**Product:** a high vacuum cryopump with a 200 mm inlet. It traps gas on surfaces kept cold by helium from a separate compressor.

**Who needs it**
- Builders of sputter, etch and implant tools, who need clean, oil-free vacuum behind a gate valve.

**Must connect to**
- Gate valve: 6 inch ANSI pattern, 279.4 mm outside, eight 22 mm holes on 241.3 mm, 200 mm bore
- Roughing line: KF25. Warm nitrogen purge: 6.35 mm tube
- Compressor: 1/2 inch self-sealing helium couplings, 2.0 MPa supply, 0.7 MPa return, two-phase 140 V drive supply of up to 0.5 A
- Remote readout of the coldest temperature

**Performance**
- Speed: water vapour 4,000 L/s, hydrogen 2,000 L/s, air 1,200 L/s
- From room temperature to 20 K in 100 minutes
- 1e-9 mbar with the gate shut
- Gases: argon, nitrogen, hydrogen, water vapour

**Safety**
- When trapped gas warms, the vessel starts to vent by 25 kPa gauge
- Everything that holds helium bears 2 MPa, with a factor of 2 on yield or rated pressure
- Regeneration at up to 60 °C

**Size and service**
- At most 410 x 310 mm in plan and 600 mm tall, as delivered with covers on
- At most 23 kg
- Runs day and night, 10,000 hours between overhauls
- Wearing parts can be exchanged with the vessel still bolted on and under vacuum

**Business**
- 600 a year
- Factory cost aim: 4,000 dollars, bought parts included

**Our shop**
- A medium-sized vacuum equipment maker with machining, sheet metal, welding and furnace work. Regular suppliers cast, forge, mould, press, spin, plate, paint and heat treat; catalogue parts come from distributors.

**Design reasoning**

**How cold, and how much heat**

1. **Two temperatures.** Water freezes out below about 100 K. Nitrogen and argon need about 20 K, and hydrogen needs a cold adsorbent. The 200 mm inlet (0.0315 m²) also lets in room radiation: 460 W/m² x 0.0315 = 14 W. One 20 K stage would have to carry all of it. I put a 65 to 80 K shield and inlet baffle round a colder array, so the warmer stage takes the radiation.

2. **A two-stage Gifford-McMahon refrigerator.** A pulse tube has no moving cold parts, but cools less for the same gas, and cooldown time matters here. I choose bores of 57 and 24 mm, a 25 mm stroke and 72 rpm. Ideal cooling is swept volume x pressure swing x speed:
   - first stage: 2,100 mm² x 25 mm x 1.3 MPa x 1.2/s = 82 W
   - second stage: 452 mm² x 25 mm x 1.3 MPa x 1.2/s = 18 W

   I expect about 60 and 13 W gross, and half of that net. The first stage then has about 30 W for the 14 W from the inlet and a few watts from the can.

**A head that comes out under vacuum**

3. **The cylinders belong to the vessel.** They are brazed together and welded into the 15 mm base plate. A flanged cylinder that left with the head would open the vacuum. The head's O-ring seals only helium. It sees 2 MPa x 3,197 mm² = 6.4 kN, on six M5 fasteners. They don't centre on the cylinder, so the two on the motor's side carry most, about 1.9 kN each.

4. **The motor lies on its side.** It is 100 mm long. On top of the 533 mm pump it would reach 633 mm, past the 600 limit, and would need a right-angle drive.

5. **Return gas flows through the motor.** A motor in air needs a rotating shaft seal against 0.7 MPa of helium, for 10,000 hours. In the gas it needs only static O-rings and a hermetic connector, but its housing must hold pressure.

6. **A scotch yoke drives the displacers.** A connecting rod would push them sideways onto their seals. The 19 mm crank bearing runs in a 19.05 mm slot, 45 mm long; the motion needs 25 + 19 = 44. Motor torque gives 5 N m / 12.5 mm = 400 N at mid stroke. The rods are 7.98 mm, in PTFE-lined bushes.

7. **Poppet valves on rockers.** A rotary disc valve has fewer parts, but its loaded face slides for 43 million turns in 10,000 hours. Each cam bearing drops 1 mm past the level rocker. The lever, 28 to 18, makes that 1.6 mm at the valve. Each valve opens for 120 degrees, half a turn from the other, so 60 degrees separate them.

**Thin where heat would leak**

8. **Cylinders in 304.** The first has a 1 mm wall: 2 x 57 / (2 x 1) = 57 MPa, against about 205 MPa annealed yield. Its bare 87 mm leaks 12 W/m K x 182 mm² x 230 K / 87 mm = 5.8 W.

9. **Phenolic displacers.** They conduct little, and run 0.3 mm under the bores on diameter with 1 mm clear at each end of the stroke. Bronze gauze fills the large one. Lead shot fills the small one, because bronze and steel store too little heat at 10 to 20 K.

**Letting air in while keeping radiation out**

10. **Six louvres at 60 degrees, with an open ring outside.** Seen from the inlet, neighbours overlap by about 1 mm. The outermost reaches 70.7 mm radius, past the array's 66.2. The ring from there to the shield, at 94, is left open for air. A seventh louvre would cut the air speed to under 1,200 L/s by my estimate. The ring costs about 0.5 W of radiation on the array.

11. **Thin copper in the array.** A cap and seven skirted panels stand 13 mm apart, with charcoal on the side away from the inlet. At 0.3 mm sheet the second stage carries 0.72 kg of copper: 0.72 kg x 79 kJ/kg / 13 W = 73 minutes. I count the gross 13 W, since the losses are small until the stage is cold. Sheet of 0.46 mm adds 0.15 kg, and the same sum gives 88 minutes, which charcoal, bolts and lead shot would take past 100.

**The can and its vent**

12. **Rolled 1.52 mm sheet.** The shell weighs 2.5 kg. Standard pipe near this bore has a wall of 8 mm or more and weighs about 14 kg or more, which would take the pump past 30 kg. Thin-walled 8 inch pipe is 219 mm outside, and the flange's bolt holes already begin at 219.3 mm.

13. **A spring-loaded relief poppet.** The O-ring holds it about 0.5 mm off its stop, which brings the 12 N spring to about 13.5 N. Over the O-ring's 603 mm² it opens at about 22 kPa. A mesh standpipe keeps grit and ice out of it.

**Making 600 a year**

- Shield, louvres and panels: spun copper. Press tools for so many shapes would weigh on the cost aim; spinning needs a mandrel for each. Corners are rounded and shapes open.
- Shell: cut, rolled and seam welded, with plain ends.
- Base, flanges, plugs, valve bodies, heat stations and displacers: turned. Blind tapped holes in the base stop 4 mm short of the vacuum.
- Crankcase, valve plate and motor end plates: milled 6061, painted outside. At this volume castings would need patterns and leak checks for porosity.
- Motor housing: bored from 6061 tube.
- Yoke, crank, eccentric and rockers: machined, hardened and ground where bearings run.
- Shield ring, array plate, gauze plates and shipping cover: cut from flat stock.

**Bought parts**

- Motor set, ball bearings, yoke bushes, filled PTFE seals, O-rings
- Helium couplings, 28 bar helium relief valve, sight glass
- Temperature diode, hermetic connectors, indium foil, charcoal, gauze, lead shot, fasteners

**Order of assembly**

1. Braze cylinders and copper stations. Weld them, the relief elbow and the shell to the base, and the inlet flange to the shell.
2. Fit rod seal, valves, bracket and rockers to the open valve plate; set the valves there.
3. Add yoke, crankcase and supply line. Offer up the motor, watching its crank bearing enter the yoke through the sight glass.
4. Fill the displacers and hang them on the rod. Lower the head; cones in the bores close the seals. Fit the return line, the couplings and their caps.
5. From the inlet, fit diode, relief screen and shield. Fit the roughing tee from above, its purge tube passing through the shield. Then fit cold array and louvres. Indium goes where shield, array and louvres are screwed on.
6. Fit relief valve, sensor cap and shipping cover.

**Check against the brief**

- Connections: met. The flange is 279.4 mm across, with eight 22 mm holes on 241.3 mm. Inlet bore is 200.16 mm; the helium, KF25, purge and drive connections are as asked, and a diode gives the temperature. The motor's 50 W is 0.18 A a phase at 140 V, and stays within 0.5 A down to a power factor of 0.36.
- Water, 4,000 L/s: to be tested. The inlet admits 315 cm² x 14.7 L/s per cm² = 4,600; I expect about 4,500.
- Hydrogen 2,000 and air 1,200 L/s: to be tested; estimates are 2,400 and 1,400.
- 20 K in 100 minutes: to be tested, with little in hand. The copper takes 73, charcoal and bolts add about 10 and the lead shot 5 (0.13 kg x 32 kJ/kg / 13 W), 88 in all. A spinning trial must show that the array's 0.3 mm sheet doesn't tear, and a timed cooldown that the 12 minutes left cover the losses, the small displacer and its cylinder.
- 1e-9 mbar: to be tested. Rubber seals set the floor.
- The four gases: water, nitrogen and argon freeze out, and charcoal holds hydrogen; capacity to be tested.
- Vent by 25 kPa: about 22 by calculation, to be tested. The spring must be ordered with its force held within a tenth. Charcoal dust on its O-ring would make it leak, so it must be wiped.
- Helium strength: to be proof tested. The first cylinder has 3.6 on yield, and the glass is rated at twice the pressure. The motor connector and the couplings have no pressure rating listed yet; their makers must confirm 4 MPa before release. The step plate between the cylinders is the weak place: at 6 mm thick, 1.24 x 2 x 28.5² / 6² = 56 MPa, roughly doubled at its bore, would leave 1.8, short of the 2 asked. A blocked return could also reach the 28 bar relief setting. So the plate is 8 mm thick, its lower 2 mm let down into the copper station's 56 mm opening, and the shield keeps its distance from the shipping cover: even at 28 bar, 1.24 x 2.8 x 28.5² / 8² = 44 MPa, doubled, leaves 2.3.
- 60 °C regeneration: to be tested. The vacuum side has FKM seals, and I chose a silicon diode listed to 400 K, or 127 °C; one that stops at 320 K, or 47 °C, would fall short.
- Size: met, 370 x 279 x 533 mm over caps and cover bolts, within 410 x 310 x 600.
- Mass: met, about 20 kg of the 23 allowed.
- 10,000 hours: to be tested; seals and bearings decide it.
- Exchange under vacuum: met for the head, motor and displacers; missed for the relief valve's O-rings, which need the vessel vented. A shut-off valve ahead of them could block the vent, so I ask the buyer: can they wait for a regeneration, when nitrogen fills the vessel anyway?
- 4,000 dollars at 600 a year: not costed. Suppliers' prices and our shop hours must be added up before release. Spun copper, rolled sheet and catalogue parts serve it.
- Lead: the 130 g of shot must be declared, and a market that bars it needs another filling and a new rating. A worn small displacer goes back unopened.

design.py (build123d, millimetres) builds the pieces and their assembly, and ends with product, the parts list, where each made piece names the folder of its shop programs. Its other words: bodies: what moves as one, the first standing still; joins: how the copies of a body hold; joints: a tree, each at 0 in the pose drawn; after: joints that move first; stops: copies that meet at the end of a range; loops: pins that close a linkage; followers: pushed along until they touch; springs: their two ends; order: each copy with the way it comes from, and how far; show: about six seconds of the product at work; along: threaded on before the wire is fixed; yearly: how many are made in a year; spec: the ratings, loads, sizes and flows of such a product; harnesses: wires and cables with their ends, holds and runs, cut to length. Part 1 of 3:

FILE: design.py
"""High vacuum cryopump with a 200 mm inlet and a two-stage Gifford-McMahon cold head, standing on its shipping cover."""
from math import cos, radians, sin, sqrt, tan

from build123d import *


# Threads (diameter, pitch), clearance holes and socket heads
M3, M4, M5, M6 = (3, 0.5), (4, 0.7), (5, 0.8), (6, 1)
UNF_3_8, UNF_1_2 = (9.525, 1.058), (12.7, 1.27)
CLEAR = {M3: 3.4, M4: 4.5, M5: 5.5, M6: 6.6}
HEAD_D = {M3: 5.5, M4: 7, M5: 8.5, M6: 10}
SUNK_HEAD = (9, 5.5)  # counterbore of an M5 socket head
TAP_DEPTH, CAP_TAP, CASE_TAP, MOTOR_TAP, GLAND_TAP = 8.5, 7.5, 11, 14, 6
SNUG, SLIP, PRESS, PIN_FIT, BEARING_FIT, CAP_GRIP, EDGE = 0.05, 0.1, 0.03, 0.02, 0.006, 0.4, 0.5
BREAK = 0.3  # on edges that a hand meets; the milled pieces get it in their programs
SPRING_WASHER, SPRING_WASHER_T = {M3: (7, 3.2), M4: (9, 4.3)}, 0.5  # DIN 137

# O-rings by dash number (bore, cord), and the room that a cord takes (width, depth)
O010, O012, O013, O014, O017, O020, O031, O044 = [(bore, 1.78) for bore in (6.1, 9.3, 10.8, 12.4, 17.2, 22, 44.2, 95)]
O111, O120, O129, O136, O139, O140, O148, O172 = [(bore, 2.62) for bore in (10.8, 25.1, 39.3, 50.5, 55.2, 56.8, 69.5, 209.2)]
O_STEM = (3.4, 1)
ROOM = {1: (1.5, 0.8), 1.78: (2.4, 1.4), 2.62: (3.5, 2)}

# Ball bearings: bore, outside, width, outside of the inner ring
B626, B6804, B6001 = (6, 19, 6, 10.2), (20, 32, 7, 23.8), (12, 28, 8, 17.1)
CLIP_GROOVE, CLIP_T = (4, 0.8), 0.7  # E-clip DIN 6799 4

# Vessel
FLANGE_D, FLANGE_T, FLANGE_PCD, FLANGE_HOLE = 279.4, 9, 241.3, 22  # 6 inch ANSI
INLET_RING, INLET_GROOVE_W = (211, O172[1]), 3.2  # the O-ring is stretched onto the groove's inner wall, and stays there
WASHER_D, WASHER_T, COVER_T, Z_WASHER = 31.75, 2, 6.35, 4
Z_COVER = Z_WASHER + WASHER_T
Z_INLET = Z_COVER + COVER_T
CAN_D, CAN_T, CAN_SOCKET = 203.2, 1.52, 5
CAN_BORE = CAN_D - 2 * CAN_T
Z_BASE, BASE_T, BASE_RIM = 359, 15, 13
Z_SHELL = Z_INLET + FLANGE_T - CAN_SOCKET
SHELL_L = Z_BASE - BASE_RIM - Z_SHELL

# Sensor and roughing ports
SENSOR_AT, ROUGH_AT = (-80, 0), (0, 78)
PORT_D, PORT_T, PORT_PCD, PORT_HOLE, PORT_PILOT = 41, 5, 31, 17.2, 4
RECEPTACLE_D, RECEPTACLE_H, RECEPTACLE_SOCKET, SENSOR_BORE = 18, 17, 3, 12
RISER_D, RISER_H, RISER_BORE, RISER_ROOF = 23, 66, 14, 6
BRANCH_D, BRANCH_BORE, BRANCH_UP, BRANCH_SEAT, BRANCH_L = 15.9, 12.7, 44, 8, 48
KF_D, KF_RIM, KF_RECESS, KF_TAPER = 40, 3, (26.2, 2.5), 15  # KF25 flange
PURGE_D, PURGE_WALL, PURGE_L, Z_PURGE = 6.35, 0.9, 260, 185

# Vessel relief valve
Y_RELIEF, Z_RELIEF, X_RELIEF = -88, 395.5, 41
ELBOW_D, ELBOW_WALL, ELBOW_SOCKET, BEND_R = 15.875, 1.6, 5, 25.4
RELIEF_DISC, RELIEF_NECK, RELIEF_L, RELIEF_BORE, RELIEF_PCD = (55, 6), (30, 5), 19.5, (18.5, 13), 46
RELIEF_THREAD = (26, 1)
RELIEF_CAP_D, RELIEF_CAP_L, RELIEF_WEB, RELIEF_UNDERCUT = 33.5, 10.5, 2.5, (26.4, 2.5)
VENT_D, VENT_PCD = 3.5, 14.5
SCREEN_D, SCREEN_L, SCREEN_IN = 13, 70, 12  # a mesh standpipe keeps grit and ice out of the valve
POPPET_T, POPPET_STEM, POPPET_LAND, RELIEF_LIFT, SEAT_T = 6, 17, 2.1, 2.5, 1.5
X_WEB = X_RELIEF + RELIEF_L
SPRING_D, SPRING_WIRE, SPRING_COILS, SPRING_FREE, SPRING_L = 9.5, 0.9, 4, 16, 10.5  # 12 N, which is 21 kPa on the relief poppet

# Cold finger
BORE_1, CYLINDER_1_D, COLLAR, Z_WARM, Z_FLOOR_1 = 57, 59, (62, 16), 353, 206
BORE_2, CYLINDER_2_D, Z_FLOOR_2 = 24, 25.4, 76
STATION_T, INDIUM_T = 8, 0.13
STEP_T, STEP_HUB, STEP_SOCKET = 6, (31, 4), 5.5
MOUTH_1, MOUTH_2 = (58, 1.5), (27, 4)  # cones that close the seals as the displacers go in
STATION_1_D, SLEEVE_1, STATION_1_PCD = 84, (66, 44), 74  # each sleeve covers its displacer's gas ports over the whole stroke
STATION_2_D, SLEEVE_2, STATION_2_PCD = 50, (31, 35), 41
Z_STATION_1, Z_STATION_2 = Z_FLOOR_1 - STATION_T, Z_FLOOR_2 - STATION_T
CYLINDER_2_L = Z_FLOOR_1 - STEP_T - STEP_HUB[1] + STEP_SOCKET - Z_FLOOR_2
DIODE_AT, DIODE = (-STATION_2_PCD / 2, 0), (8, 4.3)

# Shield and inlet louvres
SHIELD_R, SHIELD_T, SHIELD_H, SHIELD_CORNER, SHIELD_HOLE = 94, 1.21, 182, 6, 56
PURGE_HOLE, WIRE_HOLE, WIRE_AT, WIRE_NOTCH, WIRE_NOTCH_AT = 10, 3, (-36, 0), 12, (-32.5, 0)
CLAMP_T, SHIELD_RING, ARRAY_PLATE_D = 3.04, (86, SHIELD_HOLE), 82  # they press the thin copper evenly onto the indium
Z_SHIELD = Z_STATION_1 - INDIUM_T - SHIELD_T
LOUVRE_RIMS, LOUVRE_SLOPE = (10, 22, 34, 46, 58, 70), 60  # they overlap, and reach past the cold array; the ring outside them gives the speed for air
LOUVRE_H, LOUVRE_CAP_H, LOUVRE_LIP, LOUVRE_CORNER, SHEET_T, Z_SPOKE = 17, 7, 2.5, 2, 0.76, 46
LOUVRE_RUN = 1 / tan(radians(LOUVRE_SLOPE))
SPOKE_L, SPOKE_H, SPOKE_T, TOOTH = 182, 8, 6.35, 5.5
LUG_AT, LUG_W, LUG_H = 87, 10, 8

# Cold array
PANEL_FLAT, PANEL_R, PANEL_SLOPE, PANEL_HOLE, PANEL_CORNER = 42, 66, 35, 56, 3
PANELS, PANEL_PITCH, PANEL_PCD, CHARCOAL_T = 7, 13, 70, 2
PANEL_T = 0.3  # thin, since the array's copper sets the cooldown time
SPACER_D, SPACER_BORE = 7.938, 4.5
Z_ARRAY = Z_STATION_2 - INDIUM_T

# Displacers, drawn at mid stroke
THROW, END_GAP, RUN_GAP, GAS_GAP, GAS_TAPER = 12.5, 1, 0.3, 1.2, 2
Z_CAP, Z_LARGE, Z_SMALL = Z_WARM - END_GAP - THROW, Z_FLOOR_1 + END_GAP + THROW, Z_FLOOR_2 + END_GAP + THROW
CAP_T, SEAL_W, CAP_SPIGOT, CAP_HUB, CAP_PCD = 2.5, 3.5, 11, (16, 9), 27
MATRIX_1, PLENUM_1, FLOOR_1, GAS_D = 47, (40, 6), 14, 4
GRID_T, GRID_CIRCLES = 1.52, [(24, 12), (36, 18)]
CAP_SOCKET, CAP_LEAD, CAP_BAND = 48.5, 1.5, 6.5
MATRIX_2, PLENUM_2, FLOOR_2, GAS_2_D = 18, (14, 4), 6, 2.5
TRUNNION_D, TRUNNION_L, TRUNNION_BORE, TRUNNION_PLUG, TRUNNION_FLOAT, TRUNNION_WAVE = 14, 32, 8, 10, 0.5, (21, 14)
SEAL_2_ROOT, SEAL_2_BORE, SEAL_2_W, SEAL_GAP, SEAL_LEAD = 20.4, 21.5, 1.7, 0.8, 0.3
EXPANDER_T, EXPANDER_W = 0.4, 3.35  # as wide as both rings of the second seal when they are cold
PIN_D, JOINT_PIN_D = 3, 4
LARGE_L = Z_CAP - CAP_T - SEAL_W - Z_LARGE
SMALL_L = Z_LARGE - TRUNNION_L - SEAL_W - Z_SMALL
Z_HUB = Z_LARGE + LARGE_L - CAP_SPIGOT - CAP_BAND - CAP_HUB[1]
GAS_ANGLES, CAP_SCREW_ANGLES, COUNTERSINK_D = (45, 135, 225, 315), (30, 150, 270), 6.8

# Valve plate and crankcase
PLATE_L, PLATE_W, PLATE_T, PLATE_CORNER = 117, 104, 29, 25
Z_CASE = Z_BASE + PLATE_T
HEAD_W, HEAD_H, NARROW_W, LEDGE_H = 102, 107, 84, 20
X_LEDGE, X_BACK, X_STEP, X_CASE = -46, -30, 13, 47.5
Z_MOTOR = Z_CASE + HEAD_H / 2
BOSS = (25.4, 28.5)
CAVITY_AT, CAVITY, X_CAVITY, CAVITY_CORNER = (7, 0), (66, 86), -13, 11
MOTOR_BORE = (55.2, 26)
NOTCH_W, NOTCH_ROOF, WELL_D = 12.7, 7, 10
HEAD_SCREWS = [(x, side * y) for x, y in ((-52.5, 24), (-30, 46.5)) for side in (-1, 1)]
HEAD_BOLTS, BAY_R, BAY_FLOOR = [(27, -46.5), (27, 46.5)], 9.5, 8  # in corner bays, where a spanner reaches them with the motor on
DOWELS, DOWEL, DOWEL_HOLE = [(-38, -32), (-38, 32)], (4, 12), 7  # they keep the two yoke bushings in line
NOTCH_SCREWS = [(-17, -37), (-17, 37)]
WELL_SCREWS = [(38, -30), (38, 30)]
SAFETY_AT, SAFETY_SPOT, SAFETY_DUCT_L = (25.5, 27), (21, 1), 26
DRIVE_SCREWS, DRIVE_SCREW_HOLE = [(29.5, 48.5), (29.5, 69)], (3.1, 7)
END_PLUG, GUIDE_PLUG, ACCESS_PLUG = (15.875, 9.5), (17.462, 5.5), (12.7, 3)  # across flats, high
PLUG_L, PLUG_NECK, PORT_TAP = 9, 2, 11
END_PORT = (13.6, 2.4)  # squeezes the O-ring onto the end plug's neck, wholly under its head
ROD_ROOM = (11.4, 33.5)
RETAINER_D, RETAINER_T, RETAINER_MOUTH, RETAINER_SUNK, WINDOW_D, WINDOW_PCD = 57, 6.35, (39, 2.5), 3.5, 33, 50
GLASS, GLASS_SEAT = (40, 10), (44, 3.5)  # DIN 7080 sight glass, with its O-ring round it

# Scotch yoke and crank
YOKE_T, YOKE_W, YOKE_H, YOKE_CORNER, YOKE_SLOT, GUIDE_GROOVE, GROOVE_ROOT = 10, 56, 37, 2, (45, 19.05), (4.1, 2.5), 0.762
SLOT_LEAD, ROD_SEAT = 1.2, (6, 5.3)  # the rods' seats are blind, and leave the bearing's tracks whole
ROD_D, ROD_TENON, UPPER_ROD_L = 7.98, (ROD_SEAT[0] - SNUG, 5), 41
LOWER_ROD_L = Z_MOTOR - YOKE_H / 2 - Z_HUB
ROD_STOCK = 0.4  # a side, ground off between centres after brazing and hardening
BUSHING_D, BUSHING_BORE, BUSHING_L, ROD_CLEAR = 10, 8.02, 15, 8.5  # ISO 3547 wrapped bush
GLAND_THREAD, GLAND_L, GLAND_NOSE, GLAND_PCD, GLAND_HOLE, ROD_SEAL_BORE = (18, 1), 8, (16.5, 3.5), 13, (2, 3), 15
SHAFT_D, KEY_W, KEY_L, KEY_SEAT, KEYWAY_W, KEYWAY_TO = 10, 3, 22, 3.2, 3.02, 6.4
CRANK_D, CRANK_T, X_CRANK, CRANK_SHOULDER = 33.6, 7, 6, (8, 3)
ECCENTRICITY, ECCENTRIC_L, ECCENTRIC_RIM = 2, 8.5, (22, 1)
KEY_ANGLE = 240  # ahead of the crank pin: each valve opens 30 degrees before its dead centre, for 120 degrees
SET_SCREW_ANGLES = (0, 270)
X_CAMS = X_CRANK + CRANK_T + ECCENTRIC_L

# Valves and rockers
CAM_OFFSET, VALVE_Y, PIVOT_Y = ECCENTRIC_RIM[1] + B6804[2] / 2, 10, 18
INLET_AT, EXHAUST_AT = (X_CAMS - CAM_OFFSET, -VALVE_Y), (X_CAMS + CAM_OFFSET, VALVE_Y)
INLET_DUCT, EXHAUST_DUCT, OUTLET_AT, OUTLET_D = (10, -20), (20, VALVE_Y), (EXHAUST_AT[0], 0), 5
VALVE_D, VALVE_L, VALVE_NOSE, THROAT, THROAT_LEAD, CHAMBER_D = 13.7, 14, (10, 19), (7, 9.5), 2.5, 12
GALLERY, GALLERY_LEAD = (15.3, 8.2), 1.4  # the lower O-ring passes the ducts untouched, and enters its bore by a cone
STEM_D, STEM_HEAD, STEM_NECK, VALVE_LIFT = 5, (9.5, 1.5), (4.7, 1), 1.8
Z_SEAT = Z_CASE - VALVE_L
Z_SPRING = Z_SEAT - STEM_NECK[1] - STEM_HEAD[1] - SPRING_L
ROCKER_L, ROCKER_T, ROCKER_H, ROCKER_BUSH_D, ROCKER_BUSH_BORE = 31.5, 5, 8, 5, 3.07
# Each adjusting bolt is set and locked on the open valve plate, by a height gauge from the plate's face to the top of its rocker
Z_PIVOT = Z_MOTOR - B6804[1] / 2 - ECCENTRICITY / 2 - ROCKER_H / 2
Z_TAPPET = Z_PIVOT - 10
BRACKET_W, BRACKET_T, POST_W, POST_T, FORK = 27, 5, 10.2, 7, (5.2, 9.5)
BRACKET_SCREWS = [(-9, 8), (9, -8)]

# Motor
FRONT_T, REAR_T, HOUSING_D, HOUSING_BORE, HOUSING_L, REGISTER = 13, 13.5, 101.6, 95, 73.5, 4.5
HOUSING_MOUTH, HOUSING_SEAT = (98.6, 0.7), (97.8, 2.1)  # squeezes the O-ring onto the register
FRONT_RELIEF = 1  # over the valve plate, so that the spigot alone locates the motor
X_HOUSING = X_CASE + FRONT_T
X_REAR = X_HOUSING + HOUSING_L
X_END = X_REAR + REAR_T
TIE_PCD, TIE_ANGLES, MOTOR_SCREW_AT, KEY_HOLE = 109, (34, 61.5), (43, 45), 6.5
DIMPLE_Y, DIMPLE = 36, (6, 1)
SHAFT_HOLE, MOTOR_PORT_D, MOTOR_PORT_PCD = 20, 6, 42
MOTOR_WAVE, WAVE_STRIP, WAVE_T = (27.5, 21), 0.3, 0.7
X_STATOR, STATOR_L, ROTOR_D, ROTOR_BORE, ROTOR_STOP = 68, 46, 54, 16, (18.4, 3)
CONNECTOR_UP, CONNECTOR_L, JAM_NUT_T, DIP_WALL = 34.5, 33, 3.5, 1.3
EARTH_AT, EARTH_LUG_T = (30, 0), 0.8

# Helium lines
RETURN_DOWN, RETURN_FLANGE, RETURN_PCD, RETURN_NECK, RETURN_BORE = 34.5, (35, 7), 26, 11, 6.5
LINE_D, LINE_WALL, LINE_SOCKET, LINE_ANGLE, X_BEND = 12.7, 3, 9, 60, 73
Y_SUPPLY_PORT, Y_SUPPLY, Z_SUPPLY, SUPPLY_D = -6, 70, Z_BASE + PLATE_T / 2, 6
SUPPLY_FLANGE, SUPPLY_FLATS, SUPPLY_HUB, SUPPLY_PCD = (36, 7), 27, (17, 5), 26
X_ADAPTER, ADAPTER_CUP, ADAPTER_HEX, ADAPTER_THREAD, ADAPTER_NOSE = 175, (20.6, 8), (25.4, 7), (17, 1), 9
X_COUPLING = X_ADAPTER + ADAPTER_CUP[1] + ADAPTER_HEX[1]
COUPLING_THREAD, COUPLING_L, COUPLING_CAP_DEPTH = (25.4, 1.27), 37, 10  # 1/2 inch self-sealing coupling


def polar(radius, angle):
    return radius * cos(radians(angle)), radius * sin(radians(angle))


def circle(pcd, count, start=0, at=(0, 0)):
    """Places on a bolt circle."""
    return [(at[0] + x, at[1] + y) for x, y in (polar(pcd / 2, start + 360 * k / count) for k in range(count))]


def mirrored(x, y):
    return [(x, y), (-x, y), (-x, -y), (x, -y)]


CENTRE = [(0, 0)]
FLANGE_HOLES = circle(FLANGE_PCD, 8, 22.5)
PORT_HOLES = circle(PORT_PCD, 4, 45)
PORT_SCREWS = [(x + u, y + v) for x, y in (SENSOR_AT, ROUGH_AT) for u, v in PORT_HOLES]
RELIEF_HOLES, VENTS = circle(RELIEF_PCD, 4, 45), circle(VENT_PCD, 6, 30)
SHIELD_SCREWS, ARRAY_SCREWS, PANEL_BOLTS = circle(STATION_1_PCD, 6, 30), circle(STATION_2_PCD, 4, 45), circle(PANEL_PCD, 3)
CAP_PORTS, GLAND_HOLES = circle(CAP_PCD, 6), circle(GLAND_PCD, 2, 90)
TIE_BOLTS = [place for angle in TIE_ANGLES for place in mirrored(*polar(TIE_PCD / 2, angle))]
MOTOR_SCREWS, MOTOR_PORTS = mirrored(*MOTOR_SCREW_AT), circle(MOTOR_PORT_PCD, 4, 45)
RETURN_HOLES, SUPPLY_SCREWS, WINDOW_SCREWS = circle(RETURN_PCD, 3, 90), circle(SUPPLY_PCD, 4, 45), circle(WINDOW_PCD, 4, 45)
RETURN_SCREWS = [(x, y - RETURN_DOWN) for x, y in RETURN_HOLES]
CRANK_PIN = polar(THROW, -KEY_ANGLE)


# Features
def turned(*steps, z=0, mode=Mode.ADD):
    """Round steps along +z, each (diameter, length) or a cone (diameter, end diameter, length)."""
    points = [(0, z)]
    for *diameters, length in steps:
        points += [(diameters[0] / 2, z), (diameters[-1] / 2, z + length)]
        z += length
    with BuildSketch(Plane.XZ) as half:
        Polygon(*dict.fromkeys(points), (0, z), align=None)
    revolve(half.sketch, Axis.Z, mode=mode)


def led_in(d, length, edge=EDGE):
    """A step that starts with a chamfer."""
    return (d - 2 * edge, d, edge), (d, length - edge)


def led_out(d, length, edge=EDGE):
    """A step that ends in a chamfer."""
    return (d, length - edge), (d, d - 2 * edge, edge)


def hexagon(flats, height, z=0):
    """A hexagon with its corners chamfered at both ends."""
    crown, body, bevel = flats - 0.4, 1.2 * flats, 0.06 * flats
    with BuildPart() as head:
        with BuildSketch(Plane.XY.offset(z)):
            RegularPolygon(flats / 2, 6, major_radius=False)
        extrude(amount=height)
        turned((crown, body, bevel), (body, height - 2 * bevel), (body, crown, bevel), z=z, mode=Mode.INTERSECT)
    add(head.part)


def holes(face, places, *steps):
    """Stepped holes into a face, each step (diameter, depth from the face)."""
    with Locations(*[face.location * Pos(*place) for place in places]):
        for d, depth in steps:
            Cylinder(d / 2, depth, align=(Align.CENTER, Align.CENTER, Align.MAX), mode=Mode.SUBTRACT)


def tapped(thread, depth):
    """The steps of a tapped hole: the thread, and the core hole three pitches deeper."""
    d, pitch = thread
    return (d, depth), (round(d - pitch, 1), depth + 3 * pitch)


def neck(thread):
    """The diameter of a thread's relief."""
    return round(thread[0] - 1.5 * thread[1], 1)


def seat(ring):
    """The counterbore in which an O-ring lies round a spigot."""
    width, depth = ROOM[ring[1]]
    return ring[0] + 2 * width, depth


def groove(face, at, ring, width):
    """The groove for an O-ring in a flat face."""
    with BuildSketch(face) as track, Locations(at):
        Circle((sum(ring) + width) / 2)
        Circle((sum(ring) - width) / 2, mode=Mode.SUBTRACT)
    extrude(track.sketch, -seat(ring)[1], mode=Mode.SUBTRACT)


def funnels(z, places, bore, mouth, length):
    """Lead-in cones that narrow from z down to a bore."""
    with Locations(*[(x, y, z) for x, y in places]):
        Cone(bore / 2, mouth / 2, length, align=(Align.CENTER, Align.CENTER, Align.MAX), mode=Mode.SUBTRACT)


def top(z):
    return Plane.XY.offset(z)


def under(z):
    """A face that looks down: its y runs against the piece's."""
    return Plane((0, 0, z), (1, 0, 0), (0, 0, -1))


def flank(radius, angle, z):
    """A face that looks outward from the z axis."""
    return Plane((*polar(radius, angle), z), (0, 0, 1), (*polar(1, angle), 0))


def sleeve(d, bore, length):
    with BuildPart() as p:
        turned((d, length))
        Hole(bore / 2)
    return p.part


def mandrel(points, corner):
    """The inside line of a spinning, in (r, z)."""
    with BuildLine() as line:
        FilletPolyline(*points, radius=corner) if len(points) > 2 else Line(*points)
    return line.wire()


def spun(line, thickness):
    with BuildSketch(Plane.XZ) as wall:
        make_face(line.offset_2d(thickness, side=Side.RIGHT).edges())
    revolve(wall.sketch, Axis.Z)


def bent_tube(points, d, wall):
    with BuildPart() as p:
        with BuildLine() as path:
            FilletPolyline(*points, radius=BEND_R)
        with BuildSketch(Plane(points[0], z_dir=Vector(points[1]) - Vector(points[0]))):
            Circle(d / 2)
            Circle(d / 2 - wall, mode=Mode.SUBTRACT)
        sweep(path=path.wire())
    return p.part


# Vessel
def make_shell():
    return sleeve(CAN_D, CAN_BORE, SHELL_L)


def make_inlet_flange():
    with BuildPart() as p:
        turned(*led_in(FLANGE_D, FLANGE_T / 2), *led_out(FLANGE_D, FLANGE_T / 2))
        holes(top(FLANGE_T), CENTRE, (CAN_BORE, FLANGE_T), (CAN_D + 2 * SLIP, CAN_SOCKET))
        holes(top(FLANGE_T), FLANGE_HOLES, (FLANGE_HOLE, FLANGE_T))
        chamfer(p.edges(Select.LAST).filter_by(GeomType.CIRCLE), EDGE)
        groove(under(0), (0, 0), INLET_RING, INLET_GROOVE_W)
    return p.part


def make_shipping_cover():
    with BuildPart() as p:
        turned((FLANGE_D, COVER_T))
        holes(top(COVER_T), FLANGE_HOLES, (FLANGE_HOLE, COVER_T))
    return p.part


def make_base_plate():
    with BuildPart() as p:
        turned((CAN_BORE - 2 * SLIP, BASE_T - BASE_RIM), *led_out(CAN_D, BASE_RIM), z=-BASE_T)
        holes(top(0), CENTRE, (BORE_1, BASE_T), seat(O140))
        funnels(-seat(O140)[1], CENTRE, BORE_1, *MOUTH_1)
        holes(under(-BASE_T), CENTRE, (COLLAR[0] + SNUG, Z_WARM - Z_BASE + BASE_T))
        holes(top(0), [(0, Y_RELIEF)], (round(ELBOW_D), BASE_T))
        holes(top(0), [SENSOR_AT, ROUGH_AT], (PORT_HOLE, BASE_T), seat(O017))
        holes(top(0), PORT_SCREWS, *tapped(M4, TAP_DEPTH))
        holes(top(0), HEAD_SCREWS + HEAD_BOLTS, *tapped(M5, TAP_DEPTH))
    return p.part


def make_sensor_flange():
    with BuildPart() as p:
        turned(*led_in(PORT_HOLE - SLIP, PORT_PILOT), *led_out(PORT_D, PORT_T), z=-PORT_PILOT)
        holes(top(PORT_T), CENTRE, (SENSOR_BORE, PORT_T + PORT_PILOT), (RECEPTACLE_D + SLIP, RECEPTACLE_SOCKET))
        holes(top(PORT_T), PORT_HOLES, (CLEAR[M4], PORT_T))
    return p.part


def make_roughing_riser():
    with BuildPart() as p:
        turned(*led_in(PORT_HOLE - SLIP, PORT_PILOT), *led_out(PORT_D, PORT_T), *led_out(RISER_D, RISER_H - PORT_T, 2), z=-PORT_PILOT)
        holes(under(-PORT_PILOT), CENTRE, (RISER_BORE, PORT_PILOT + RISER_H - RISER_ROOF))
        holes(top(RISER_H), CENTRE, (PURGE_D + SNUG, RISER_ROOF))
        holes(flank(RISER_D / 2, 90, BRANCH_UP), CENTRE, (BRANCH_D + SLIP, RISER_D / 2 - BRANCH_SEAT), (BRANCH_BORE, RISER_D / 2))
        holes(top(PORT_T), PORT_HOLES, (CLEAR[M4], PORT_T))
    return p.part


def make_roughing_branch():
    back = (KF_D - BRANCH_D) / 2 * tan(radians(KF_TAPER))
    with BuildPart() as p:
        turned((BRANCH_D, BRANCH_L - KF_RIM - back), (BRANCH_D, KF_D, back), (KF_D, KF_RIM))
        chamfer(p.edges().filter_by(GeomType.CIRCLE).group_by(SortBy.RADIUS)[-1], BREAK)
        holes(top(BRANCH_L), CENTRE, (BRANCH_BORE, BRANCH_L), KF_RECESS)
        for d, z in ((KF_RECESS[0], BRANCH_L), (BRANCH_BORE, BRANCH_L - KF_RECESS[1])):
            funnels(z, CENTRE, d, d + 2 * BREAK, BREAK)
    return p.part


def make_purge_tube():
    return sleeve(PURGE_D, PURGE_D - 2 * PURGE_WALL, PURGE_L)


ELBOW_RISE = Z_RELIEF - Z_BASE + BASE_T
ELBOW_PATH = [(0, 0, 0), (0, 0, ELBOW_RISE), (X_RELIEF + ELBOW_SOCKET, 0, ELBOW_RISE)]


def make_relief_elbow():
    return bent_tube(ELBOW_PATH, ELBOW_D, ELBOW_WALL)


def make_relief_flange():
    step = seat(O020)[1]
    thread = RELIEF_L - RELIEF_DISC[1] - RELIEF_NECK[1] - PLUG_NECK - step
    with BuildPart() as p:
        turned(RELIEF_DISC, *led_out(*RELIEF_NECK, BREAK), (neck(RELIEF_THREAD), PLUG_NECK), *led_out(RELIEF_THREAD[0], thread), (O020[0], step))
        chamfer(p.edges().filter_by(GeomType.CIRCLE).group_by(SortBy.RADIUS)[-1], EDGE)
        holes(top(RELIEF_L), CENTRE, RELIEF_BORE, (BRANCH_BORE, RELIEF_L))
        holes(under(0), CENTRE, (round(ELBOW_D), ELBOW_SOCKET))
        holes(under(0), RELIEF_HOLES, (M3[0], RELIEF_DISC[1]))  # for a vent line adapter
    return p.part


def make_relief_cap():
    """Its web guides the poppet and carries the seat. The knurled outside is drawn plain"""
    skirt = RELIEF_CAP_L - RELIEF_WEB
    with BuildPart() as p:
        turned(*led_in(RELIEF_CAP_D, skirt), *led_out(RELIEF_CAP_D, RELIEF_WEB), z=-skirt)
        holes(top(0), CENTRE, (RELIEF_THREAD[0], skirt), RELIEF_UNDERCUT)
        holes(top(RELIEF_WEB), CENTRE, (STEM_D + SLIP, RELIEF_WEB))
        holes(top(RELIEF_WEB), VENTS, (VENT_D, RELIEF_WEB))
    return p.part


POPPET_CLIP = RELIEF_WEB + SPRING_L + SEAT_T


def make_relief_poppet():
    """Its O-ring is stretched over a lip under the head."""
    with BuildPart() as p:
        turned(*led_in(STEM_D, POPPET_STEM - POPPET_CLIP - CLIP_GROOVE[1]), CLIP_GROOVE, (STEM_D, POPPET_CLIP), z=-POPPET_STEM)
        turned((O120[0] + 1, 0.5), (O120[0] + 0.2, POPPET_LAND - 0.5), *led_out(RELIEF_CAP_D, POPPET_T, 1))
    return p.part


def make_spring_seat():
    """Its sleeve guides the relief spring and limits the lift"""
    with BuildPart() as p:
        turned((SPRING_D + 0.5, SEAT_T), (7.2, SPRING_L - RELIEF_LIFT))
        Hole((STEM_D + SLIP) / 2)
    return p.part


def make_valve_spring():
    """The coils are drawn as their envelope"""
    return sleeve(SPRING_D, SPRING_D - 2 * SPRING_WIRE, SPRING_L)


# Cold finger, shield and arrays
def make_first_cylinder():
    with BuildPart() as p:
        turned((CYLINDER_1_D, Z_WARM - Z_FLOOR_1 - COLLAR[1]), COLLAR)
        Hole(BORE_1 / 2)
    return p.part


def make_step_plate():
    """As thick as the first station's flange: below its rim it fills the station's opening."""
    let_in = STATION_T - STEP_T
    with BuildPart() as p:
        turned((STEP_HUB[0], STEP_HUB[1] - let_in), (SHIELD_HOLE - 2 * SLIP, let_in), (CYLINDER_1_D, STEP_T), z=-STEP_T - STEP_HUB[1])
        Hole(BORE_2 / 2)
        holes(under(-STEP_T - STEP_HUB[1]), CENTRE, (CYLINDER_2_D + SNUG, STEP_SOCKET))
        funnels(0, CENTRE, BORE_2, *MOUTH_2)
    return p.part


def make_second_cylinder():
    return sleeve(CYLINDER_2_D, BORE_2, CYLINDER_2_L)


def make_first_station():
    """The step plate lies on its inner lip, so the shield seats on copper alone."""
    with BuildPart() as p:
        turned((STATION_1_D, STATION_T), SLEEVE_1)
        Hole(SHIELD_HOLE / 2)
        holes(top(STATION_T + SLEEVE_1[1]), CENTRE, (CYLINDER_1_D + SNUG, SLEEVE_1[1] + STEP_T))
        holes(top(STATION_T), SHIELD_SCREWS, (M4[0], STATION_T))
        holes(top(STATION_T), [WIRE_AT], (WIRE_HOLE, STATION_T))
    return p.part


def make_second_station():
    with BuildPart() as p:
        turned((STATION_2_D, STATION_T), SLEEVE_2)
        holes(top(STATION_T + SLEEVE_2[1]), CENTRE, (CYLINDER_2_D + SNUG, SLEEVE_2[1]))
        holes(top(STATION_T), [*ARRAY_SCREWS, DIODE_AT], (M3[0], STATION_T))
    return p.part


def shield_line():
    return mandrel([(SHIELD_HOLE / 2, 0), (SHIELD_R, 0), (SHIELD_R, SHIELD_H)], SHIELD_CORNER)


def shield_holes(face, thickness):
    """The screw holes, and a notch that slides over the sensor leads."""
    holes(face, SHIELD_SCREWS, (CLEAR[M4], thickness))
    holes(face, [WIRE_NOTCH_AT], (WIRE_NOTCH, thickness))


def make_radiation_shield():
    """Drawn mouth up, as it is spun; it hangs mouth down."""
    with BuildPart() as p:
        spun(shield_line(), SHIELD_T)
        shield_holes(under(-SHIELD_T), SHIELD_T)
        holes(under(-SHIELD_T), [ROUGH_AT], (PURGE_HOLE, SHIELD_T))
    return p.part


def shield_washer(d, bore, thickness):
    with BuildPart() as p:
        add(sleeve(d, bore, thickness))
        shield_holes(top(thickness), thickness)
    return p.part


def make_shield_ring():
    return shield_washer(*SHIELD_RING, CLAMP_T)


def make_lug():
    with BuildPart() as p:
        with BuildSketch():
            with Locations((LUG_W / 2, 0)):
                RectangleRounded(2 * LUG_W, LUG_W, 2)
            with Locations((-LUG_AT, 0)):
                Circle(SHIELD_R - SNUG, mode=Mode.INTERSECT)
        extrude(amount=LUG_H)
        Hole(M3[0] / 2)
    return p.part


def make_spoke(notch_on_top):
    """A bar with a sloping tooth over each louvre, halved into the other spoke at the middle."""
    with BuildPart() as p:
        with BuildSketch():
            Rectangle(SPOKE_L, SPOKE_H, align=(Align.CENTER, Align.MIN))
            for rim in LOUVRE_RIMS:
                heel, toe = (sqrt(r**2 - (SPOKE_T / 2) ** 2) for r in (rim - TOOTH * LOUVRE_RUN, rim))
                Polygon((heel, 0), (heel, -TOOTH), (toe, 0), align=None)
            mirror(about=Plane.YZ)
            with Locations((0, SPOKE_H if notch_on_top else 0)):
                Rectangle(SPOKE_T + 2 * SLIP, SPOKE_H, mode=Mode.SUBTRACT)
        extrude(amount=SPOKE_T / 2, both=True)
        holes(Plane.XZ, circle(2 * LUG_AT, 2), (CLEAR[M3], SPOKE_H))
    return p.part


def louvre_line(index):
    rim, height = LOUVRE_RIMS[index], LOUVRE_H if index else LOUVRE_CAP_H
    throat = rim - height * LOUVRE_RUN
    return mandrel([(throat - LOUVRE_LIP if index else 0, 0), (throat, 0), (rim, height)], LOUVRE_CORNER)


def make_louvre(index):
    with BuildPart() as p:
        spun(louvre_line(index), SHEET_T)
    return p.part


PANEL_RISE = (PANEL_R - PANEL_FLAT) * tan(radians(PANEL_SLOPE))


def panel_line(hole):
    return mandrel([(hole / 2, 0), (PANEL_FLAT, 0), (PANEL_R, PANEL_RISE)], PANEL_CORNER)


def make_cold_cap():
    with BuildPart() as p:
        spun(panel_line(0), PANEL_T)
        holes(top(0), PANEL_BOLTS, (CLEAR[M4], PANEL_T))
        holes(top(0), ARRAY_SCREWS, (CLEAR[M3], PANEL_T))
    return p.part


def make_array_plate():
    """Carries the panel bolts, and clamps the cold cap to the second station."""
    with BuildPart() as p:
        turned((ARRAY_PLATE_D, CLAMP_T))
        holes(top(CLAMP_T), PANEL_BOLTS, (CLEAR[M4], CLAMP_T))
        holes(top(CLAMP_T), ARRAY_SCREWS, (CLEAR[M3], CLAMP_T))
    return p.part


def make_array_foil():
    with BuildPart() as p:
        add(sleeve(STATION_2_D, 2 * STATION_2_PCD - STATION_2_D, INDIUM_T))
        holes(top(INDIUM_T), ARRAY_SCREWS, (CLEAR[M3], INDIUM_T))
    return p.part


def make_cold_panel():
    with BuildPart() as p:
        spun(panel_line(PANEL_HOLE), PANEL_T)
        holes(top(0), PANEL_BOLTS, (CLEAR[M4], PANEL_T))
    return p.part


def make_panel_spacer():
    return sleeve(SPACER_D, SPACER_BORE, PANEL_PITCH - PANEL_T)


def make_charcoal():
    """Granules bonded to the side of a skirt that looks away from the inlet."""
    with BuildPart() as p:
        with BuildSketch(Plane.XZ), Locations(Location((PANEL_R, PANEL_RISE), PANEL_SLOPE)):
            Rectangle(26, CHARCOAL_T, align=(Align.MAX, Align.MIN))
        revolve(axis=Axis.Z)
    return p.part


# Displacers
def displacer(bore, length, matrix, plenum, floor, port):
    """A cup for the regenerator. Gas leaves by four ports and runs down the relieved end, along the heat station."""
    foot = floor + plenum[1]
    turned(*led_in(bore - GAS_GAP, foot, 1), (bore - GAS_GAP, bore - RUN_GAP, GAS_TAPER), (bore - RUN_GAP, length - foot - GAS_TAPER))
    holes(top(length), CENTRE, (matrix, length - foot), (plenum[0], length - floor))
    for angle in GAS_ANGLES:
        holes(flank(bore / 2, angle, floor + plenum[1] / 2), CENTRE, (port, bore / 3))


def make_large_displacer():
    with BuildPart() as p:
        displacer(BORE_1, LARGE_L, MATRIX_1, PLENUM_1, FLOOR_1, GAS_D)
        turned((MATRIX_1, CAP_SOCKET, CAP_LEAD), (CAP_SOCKET, CAP_SPIGOT), z=LARGE_L - CAP_SPIGOT - CAP_LEAD, mode=Mode.SUBTRACT)
        Hole(TRUNNION_D / 2)
        holes(flank(BORE_1 / 2, 90, FLOOR_1 / 2), CENTRE, (JOINT_PIN_D - PIN_FIT, BORE_1))
        with Locations(*[flank((BORE_1 - RUN_GAP) / 2, angle, LARGE_L - CAP_SPIGOT / 2) for angle in CAP_SCREW_ANGLES]):
            CounterSinkHole(CLEAR[M3] / 2, COUNTERSINK_D / 2 + EDGE, 8, 90)
    return p.part


def make_gauze_plate():
    """One at each end keeps the stack of gauze flat and packed."""
    with BuildPart() as p:
        turned((MATRIX_1 - 4 * SLIP, GRID_T))
        for pcd, count in GRID_CIRCLES:
            holes(top(GRID_T), circle(pcd, count), (GAS_D, GRID_T))
    return p.part


def make_small_displacer():
    with BuildPart() as p:
        displacer(BORE_2, SMALL_L, MATRIX_2, PLENUM_2, FLOOR_2, GAS_2_D)
        holes(flank(BORE_2 / 2, 0, SMALL_L - TRUNNION_PLUG / 2), CENTRE, (PIN_D - PIN_FIT, BORE_2))
    return p.part


Z_SMALL_PIN = -TRUNNION_L - SEAL_W - TRUNNION_PLUG / 2


def make_trunnion():
    """Bonded and pinned into the small displacer. It rocks on the large one's pin against a wave washer, so that each follows its own bore."""
    with BuildPart() as p:
        turned(*led_in(MATRIX_2 - SLIP, TRUNNION_PLUG), (SEAL_2_ROOT, SEAL_W), (BORE_2 - RUN_GAP, TRUNNION_L - WAVE_T),
               *led_out(TRUNNION_D - TRUNNION_FLOAT, WAVE_T + FLOOR_1), z=-TRUNNION_L - SEAL_W - TRUNNION_PLUG)
        Hole(TRUNNION_BORE / 2)
        holes(flank(BORE_2 / 2, 90, FLOOR_1 / 2), CENTRE, (JOINT_PIN_D + SLIP, BORE_2))
        holes(flank(BORE_2 / 2, 0, Z_SMALL_PIN), CENTRE, (PIN_D + SLIP, BORE_2))
    return p.part


CAP_H, CAP_SCREW_UP = Z_CAP - Z_HUB, CAP_HUB[1] + CAP_BAND + CAP_SPIGOT / 2


def make_displacer_cap():
    """The O-ring on its nose keeps gas from passing round the first seal by the screw holes."""
    width = ROOM[O031[1]][0]
    land = (MATRIX_1 - SLIP, (CAP_BAND - width) / 2)
    with BuildPart() as p:
        turned(CAP_HUB, land, (O031[0], width), land, *led_in(CAP_SOCKET - SLIP, CAP_SPIGOT), (O136[0], SEAL_W), (BORE_1 - 2 * RUN_GAP, CAP_T))
        Hole(BUSHING_BORE / 2)
        holes(top(CAP_H), CAP_PORTS, (GAS_D, CAP_H))
        holes(flank(CAP_HUB[0] / 2, 90, CAP_HUB[1] / 2), CENTRE, (PIN_D - PIN_FIT, CAP_HUB[0]))
        for angle in CAP_SCREW_ANGLES:
            holes(flank(CAP_SOCKET / 2, angle, CAP_SCREW_UP), CENTRE, *tapped(M3, CAP_TAP))
    return p.part


def lead_shot(length):
    """The pores of the packed bed are drawn as one channel"""
    return sleeve(MATRIX_2, TRUNNION_BORE, length)


def gauze_stack(d, length):
    """The pores of the gauze are drawn as six channels"""
    with BuildPart() as p:
        turned((d, length))
        holes(top(length), circle(0.55 * d, 6), (d / 6, length))
    return p.part


# Valve plate and crankcase
def bays():
    with BuildSketch() as corners:
        with Locations(Vector(HEAD_BOLTS[1]) - (BAY_R, BAY_R)):
            RectangleRounded(2 * PLATE_CORNER, PLATE_CORNER, BAY_R, align=Align.MIN)
        mirror(about=Plane.XZ)
    return corners.sketch


def make_valve_plate():
    spigot, roof = Z_BASE - Z_WARM, PLATE_T - NOTCH_ROOF
    side, end = Plane.XZ.offset(PLATE_W / 2), Plane.YZ.offset(PLATE_L / 2)
    with BuildPart() as p:
        with BuildSketch() as outline:
            Rectangle(PLATE_L, PLATE_W)
            chamfer(outline.vertices(), PLATE_CORNER)
        extrude(amount=PLATE_T)
        turned((BORE_1 - SNUG, spigot), z=-spigot)
        with BuildSketch():
            for x, y in NOTCH_SCREWS:
                SlotCenterPoint((x, 1.5 * y), (x, y), NOTCH_W)
        extrude(amount=roof, mode=Mode.SUBTRACT)
        holes(under(0), WELL_SCREWS, (WELL_D, roof))
        holes(top(PLATE_T), NOTCH_SCREWS + WELL_SCREWS, (CLEAR[M5], NOTCH_ROOF))
        holes(top(PLATE_T), HEAD_SCREWS, (CLEAR[M5], PLATE_T), SUNK_HEAD)
        extrude(top(BAY_FLOOR) * bays(), PLATE_T, (0, 0, 1), mode=Mode.SUBTRACT)
        holes(top(BAY_FLOOR), HEAD_BOLTS, (CLEAR[M5], BAY_FLOOR))
        holes(top(PLATE_T), DOWELS, (DOWEL[0] - PIN_FIT, DOWEL_HOLE))
        groove(top(PLATE_T), CAVITY_AT, O148, ROOM[O148[1]][0])
        # Bushing, rod seal and gland
        holes(top(PLATE_T), CENTRE, (BUSHING_D, BUSHING_L), (ROD_CLEAR, PLATE_T))
        holes(under(-spigot), CENTRE, (GLAND_THREAD[0], GLAND_TAP), (GLAND_THREAD[0] - GLAND_THREAD[1], GLAND_L), (ROD_SEAL_BORE, GLAND_L + SEAL_W))
        # Valve pockets and their ducts to the cylinder
        holes(top(PLATE_T), [INLET_AT, EXHAUST_AT], GALLERY, (VALVE_D, VALVE_L), (CHAMBER_D, Z_CASE - Z_SPRING))
        funnels(PLATE_T - GALLERY[1], [INLET_AT, EXHAUST_AT], VALVE_D, GALLERY[0], GALLERY_LEAD)
        with BuildSketch(top(PLATE_T)):
            SlotCenterPoint((Vector(EXHAUST_AT) + OUTLET_AT) / 2, OUTLET_AT, OUTLET_D)
        extrude(amount=EDGE - GALLERY[1], mode=Mode.SUBTRACT)
        holes(top(PLATE_T), BRACKET_TAPS, *tapped(M4, TAP_DEPTH))
        for place, reach in DUCTS:
            holes(top(reach), [place], (GAS_D, reach + spigot))
        holes(side, [ACCESS_AT], seat(O010), *tapped(M6, PORT_TAP), (GAS_D, CROSS_DUCT_L))
        with Locations(side.location * Pos(*ACCESS_AT, -CROSS_DUCT_L)):  # the drill's point
            Cone(0, GAS_D / 2, 0.3 * GAS_D, align=(Align.CENTER, Align.CENTER, Align.MAX), mode=Mode.SUBTRACT)
        # Helium supply
        holes(end, [SUPPLY_AT], seat(O014), (LINE_D + SLIP, 2 * PORT_PILOT))
        holes(end, [SUPPLY_DUCT], (SUPPLY_D, SUPPLY_DUCT_L))
        holes(end, SUPPLY_TAPS, *tapped(M4, TAP_DEPTH))
    return p.part


ACCESS_AT, SUPPLY_AT = (INLET_DUCT[0], PLATE_T - VALVE_L / 2 + EDGE), (Y_SUPPLY_PORT, Z_SUPPLY - Z_BASE)
SUPPLY_TAPS, SUPPLY_DUCT = circle(SUPPLY_PCD, 4, 45, SUPPLY_AT), (Y_SUPPLY_PORT, SUPPLY_AT[1] - SUPPLY_D / 2)
BRACKET_TAPS = [(X_CAMS + x, y) for x, y in BRACKET_SCREWS]
CROSS_DUCT_L, SUPPLY_DUCT_L = PLATE_W / 2 - VALVE_Y, PLATE_L / 2 - INLET_AT[0] - 1
DUCTS = [(INLET_DUCT, ACCESS_AT[1] + 1), (EXHAUST_DUCT, PLATE_T - VALVE_L - 2.5)]


def cavity():
    """Round, with a flat that leaves a wall for the sight glass."""
    with BuildSketch() as room:
        with Locations(CAVITY_AT):
            Circle(CAVITY[0] / 2)
        split(bisect_by=Plane.YZ.offset(X_CAVITY))
        fillet(room.vertices().group_by(Axis.X)[0], CAVITY_CORNER)
    return room.sketch


WINDOW_STEPS = [(RETAINER_D + 4 * SLIP, RETAINER_SUNK), (GLASS_SEAT[0], RETAINER_SUNK + GLASS_SEAT[1]),
                (GLASS[0] + 4 * SLIP, RETAINER_SUNK + GLASS[1] + SLIP), (WINDOW_D, X_CAVITY - X_BACK + 1)]


def make_crankcase():
    wide, narrow, end = Plane.XZ.offset(HEAD_W / 2), Plane.XZ.offset(NARROW_W / 2), Plane((X_CASE, 0, HEAD_H / 2), (0, 1, 0), (1, 0, 0))
    with BuildPart() as p:
        with Locations((X_CASE, 0)):
            for x, width, height in ((X_STEP, HEAD_W, HEAD_H), (X_BACK, NARROW_W, HEAD_H), (X_LEDGE, NARROW_W, LEDGE_H)):
                Box(X_CASE - x, width, height, align=(Align.MAX, Align.CENTER, Align.MIN))
        turned(BOSS, z=HEAD_H)
        extrude(cavity(), CAVITY[1], (0, 0, 1), mode=Mode.SUBTRACT)
        holes(under(CAVITY[1]), CENTRE, (BUSHING_D, HEAD_H))
        holes(under(0), DOWELS, (DOWEL[0] + PIN_FIT, DOWEL_HOLE))
        holes(under(0), NOTCH_SCREWS + WELL_SCREWS, *tapped(M5, CASE_TAP))
        holes(top(HEAD_H + BOSS[1]), CENTRE, END_PORT, *tapped(UNF_1_2, PORT_TAP), ROD_ROOM)
        holes(end, CENTRE, MOTOR_BORE, seat(O139))
        holes(end, MOTOR_SCREWS, *tapped(M6, MOTOR_TAP))
        holes(narrow, [(0, HEAD_H / 2)], seat(O012), (UNF_3_8[0], NARROW_W / 2))
        holes(wide, [SAFETY_AT], SAFETY_SPOT)
        holes(wide.offset(-SAFETY_SPOT[1]), [SAFETY_AT], seat(O012), *tapped(UNF_3_8, PORT_TAP), (GAS_D, SAFETY_DUCT_L))
        holes(wide, DRIVE_SCREWS, DRIVE_SCREW_HOLE)
        holes(flank(-X_BACK, 180, HEAD_H / 2), CENTRE, *WINDOW_STEPS)
        holes(flank(-X_BACK - RETAINER_SUNK, 180, HEAD_H / 2), WINDOW_SCREWS, *tapped(M3, CAP_TAP))
    return p.part


def make_glass_retainer():
    with BuildPart() as p:
        turned(*led_out(RETAINER_D, RETAINER_T))
        Hole(WINDOW_D / 2)
        funnels(RETAINER_T, CENTRE, WINDOW_D, *RETAINER_MOUTH)
        holes(top(RETAINER_T), WINDOW_SCREWS, (CLEAR[M3], RETAINER_T))
    return p.part


def plug(head, thread, relief=PLUG_NECK):
    hexagon(*head)
    turned(*led_in(thread[0], PLUG_L - relief, 0.8), (neck(thread), relief), z=-PLUG_L)


def make_end_plug():
    with BuildPart() as p:
        plug(END_PLUG, UNF_1_2, END_PORT[1])
    return p.part


def make_access_plug():
    """Shuts the cross drilling of the inlet duct"""
    with BuildPart() as p:
        plug(ACCESS_PLUG, M6)
    return p.part


def make_guide_plug():
    """Its pin runs in the yoke's groove."""
    reach = (NARROW_W - YOKE_W) / 2 + GUIDE_GROOVE[1] - GROOVE_ROOT
    with BuildPart() as p:
        plug(GUIDE_PLUG, UNF_3_8)
        turned((GUIDE_GROOVE[0] - SLIP, 3), (7, reach - PLUG_L - 3), z=-reach)
    return p.part


def make_yoke():
    with BuildPart() as p:
        with BuildSketch(Plane.YZ):
            RectangleRounded(YOKE_W, YOKE_H, YOKE_CORNER)
            SlotOverall(*YOKE_SLOT, mode=Mode.SUBTRACT)
        extrude(amount=YOKE_T / 2, both=True)
        chamfer(p.faces().sort_by(Axis.X)[-1].inner_wires()[0].edges(), SLOT_LEAD)
        for face in (top(YOKE_H / 2), under(-YOKE_H / 2)):
            holes(face, CENTRE, ROD_SEAT)
            fillet(p.edges(Select.LAST).sort_by(Axis(face.origin, face.z_dir))[0], GROOVE_ROOT)
        with BuildSketch(), Locations((0, -YOKE_W / 2)):
            RectangleRounded(GUIDE_GROOVE[0], 2 * GUIDE_GROOVE[1], GROOVE_ROOT)
        extrude(amount=YOKE_H, both=True, mode=Mode.SUBTRACT)
    return p.part


def rod(length, stock=0):
    with BuildPart() as p:
        turned(*led_in(*ROD_TENON), *led_out(ROD_D + 2 * stock, length, EDGE + stock), z=-ROD_TENON[1])
    return p.part


def make_upper_rod():
    return rod(UPPER_ROD_L)


def make_lower_rod():
    with BuildPart() as p:
        add(rod(LOWER_ROD_L))
        holes(flank(ROD_D / 2, 90, LOWER_ROD_L - CAP_HUB[1] / 2), CENTRE, (PIN_D + SLIP, ROD_D))
    return p.part


def make_gland():
    with BuildPart() as p:
        turned(*led_out(GLAND_THREAD[0], GLAND_L - GLAND_NOSE[1]), GLAND_NOSE)
        Hole(ROD_CLEAR / 2)
        holes(under(0), GLAND_HOLES, GLAND_HOLE)  # for a pin spanner
    return p.part


def keyed_bore():
    Hole(SHAFT_D / 2)
    Box(KEYWAY_TO, KEYWAY_W, 2 * KEY_L, align=(Align.MIN, Align.CENTER, Align.CENTER), mode=Mode.SUBTRACT)

def crank_pin():
    steps = [*led_in(B626[0] + BEARING_FIT, 1.5), CLIP_GROOVE, (B626[0] + BEARING_FIT, B626[2]), CRANK_SHOULDER]
    with BuildPart() as pin:
        turned(*steps, z=-sum(step[-1] for step in steps))
    return pin.part


def make_crank():
    with BuildPart() as p:
        turned((CRANK_D, CRANK_T))
        keyed_bore()
        for angle in SET_SCREW_ANGLES:
            holes(flank(CRANK_D / 2, angle, CRANK_T / 2), CENTRE, (M4[0], CRANK_D / 2))
        with Locations(CRANK_PIN):
            add(crank_pin())
    return p.part


def cam_throw():
    with BuildPart() as throw:
        turned(*led_in(B6804[0] + BEARING_FIT, ECCENTRIC_L - ECCENTRIC_RIM[1]), ECCENTRIC_RIM, z=-ECCENTRIC_L)
    return throw.part


THROWS = [Rot(flip, 0, 0) * Pos(0, ECCENTRICITY) for flip in (0, 180)]


def make_eccentric():
    """Its two throws stand half a turn apart and square to the keyway, so it times the valves alike from either end."""
    with BuildPart() as p:
        with Locations(*THROWS):
            add(cam_throw())
        keyed_bore()
    return p.part


def make_rocker():
    with BuildPart() as p:
        with BuildSketch():
            Circle(ROCKER_H / 2)
            Rectangle(ROCKER_L, ROCKER_H, align=(Align.MIN, Align.CENTER))
        extrude(amount=ROCKER_T / 2, both=True)
        Hole(ROCKER_BUSH_D / 2)
        holes(Plane.XZ.offset(ROCKER_H / 2), [(PIVOT_Y + VALVE_Y, 0)], (M3[0], ROCKER_H))
    return p.part


def make_rocker_bushing():
    return sleeve(ROCKER_BUSH_D + PIN_FIT, ROCKER_BUSH_BORE, ROCKER_T)


POSTS, POST_H = [(-CAM_OFFSET, PIVOT_Y), (CAM_OFFSET, -PIVOT_Y)], Z_PIVOT - Z_CASE + ROCKER_H / 2
*VALVE_HOLES, OUTLET_HOLE = [(x - X_CAMS, y) for x, y in (INLET_AT, EXHAUST_AT, OUTLET_AT)]


def make_rocker_bracket():
    """Holds both valve bodies down, and carries each rocker in a fork."""
    x, y = CAM_OFFSET + POST_W / 2, PIVOT_Y + POST_T / 2
    half = [(x, -y), (BRACKET_W / 2, POST_T - y), (BRACKET_W / 2, y - POST_T), (x, y)]
    with BuildPart() as p:
        with BuildSketch():
            Polygon(*half, *[(-u, -v) for u, v in half], align=None)
        extrude(amount=BRACKET_T)
        with Locations(*POSTS):
            Box(POST_W, POST_T, POST_H, align=(Align.CENTER, Align.CENTER, Align.MIN))
            with Locations((0, 0, POST_H)):
                Box(FORK[0], POST_T, 2 * FORK[1], mode=Mode.SUBTRACT)
            with Locations(Pos(0, 0, Z_PIVOT - Z_CASE) * Rot(0, 90, 0)):
                Cylinder((PIN_D - PIN_FIT) / 2, POST_W, mode=Mode.SUBTRACT)
        holes(top(BRACKET_T), VALVE_HOLES, (VALVE_NOSE[0] + 2 * SLIP, BRACKET_T))
        holes(top(BRACKET_T), BRACKET_SCREWS, (CLEAR[M4], BRACKET_T))
        holes(top(BRACKET_T), [OUTLET_HOLE], (OUTLET_D, BRACKET_T))
    return p.part


VALVE_LAND, (RING_W, RING_DEPTH) = 1, ROOM[O013[1]]
BAND_L, VALVE_WAIST = RING_W + 2 * VALVE_LAND, VALVE_D - 2 * RING_DEPTH


def band(bore):
    """An O-ring groove between two lands."""
    return (bore - SNUG, VALVE_LAND), (bore - 2 * RING_DEPTH, RING_W), (bore - SNUG, VALVE_LAND)
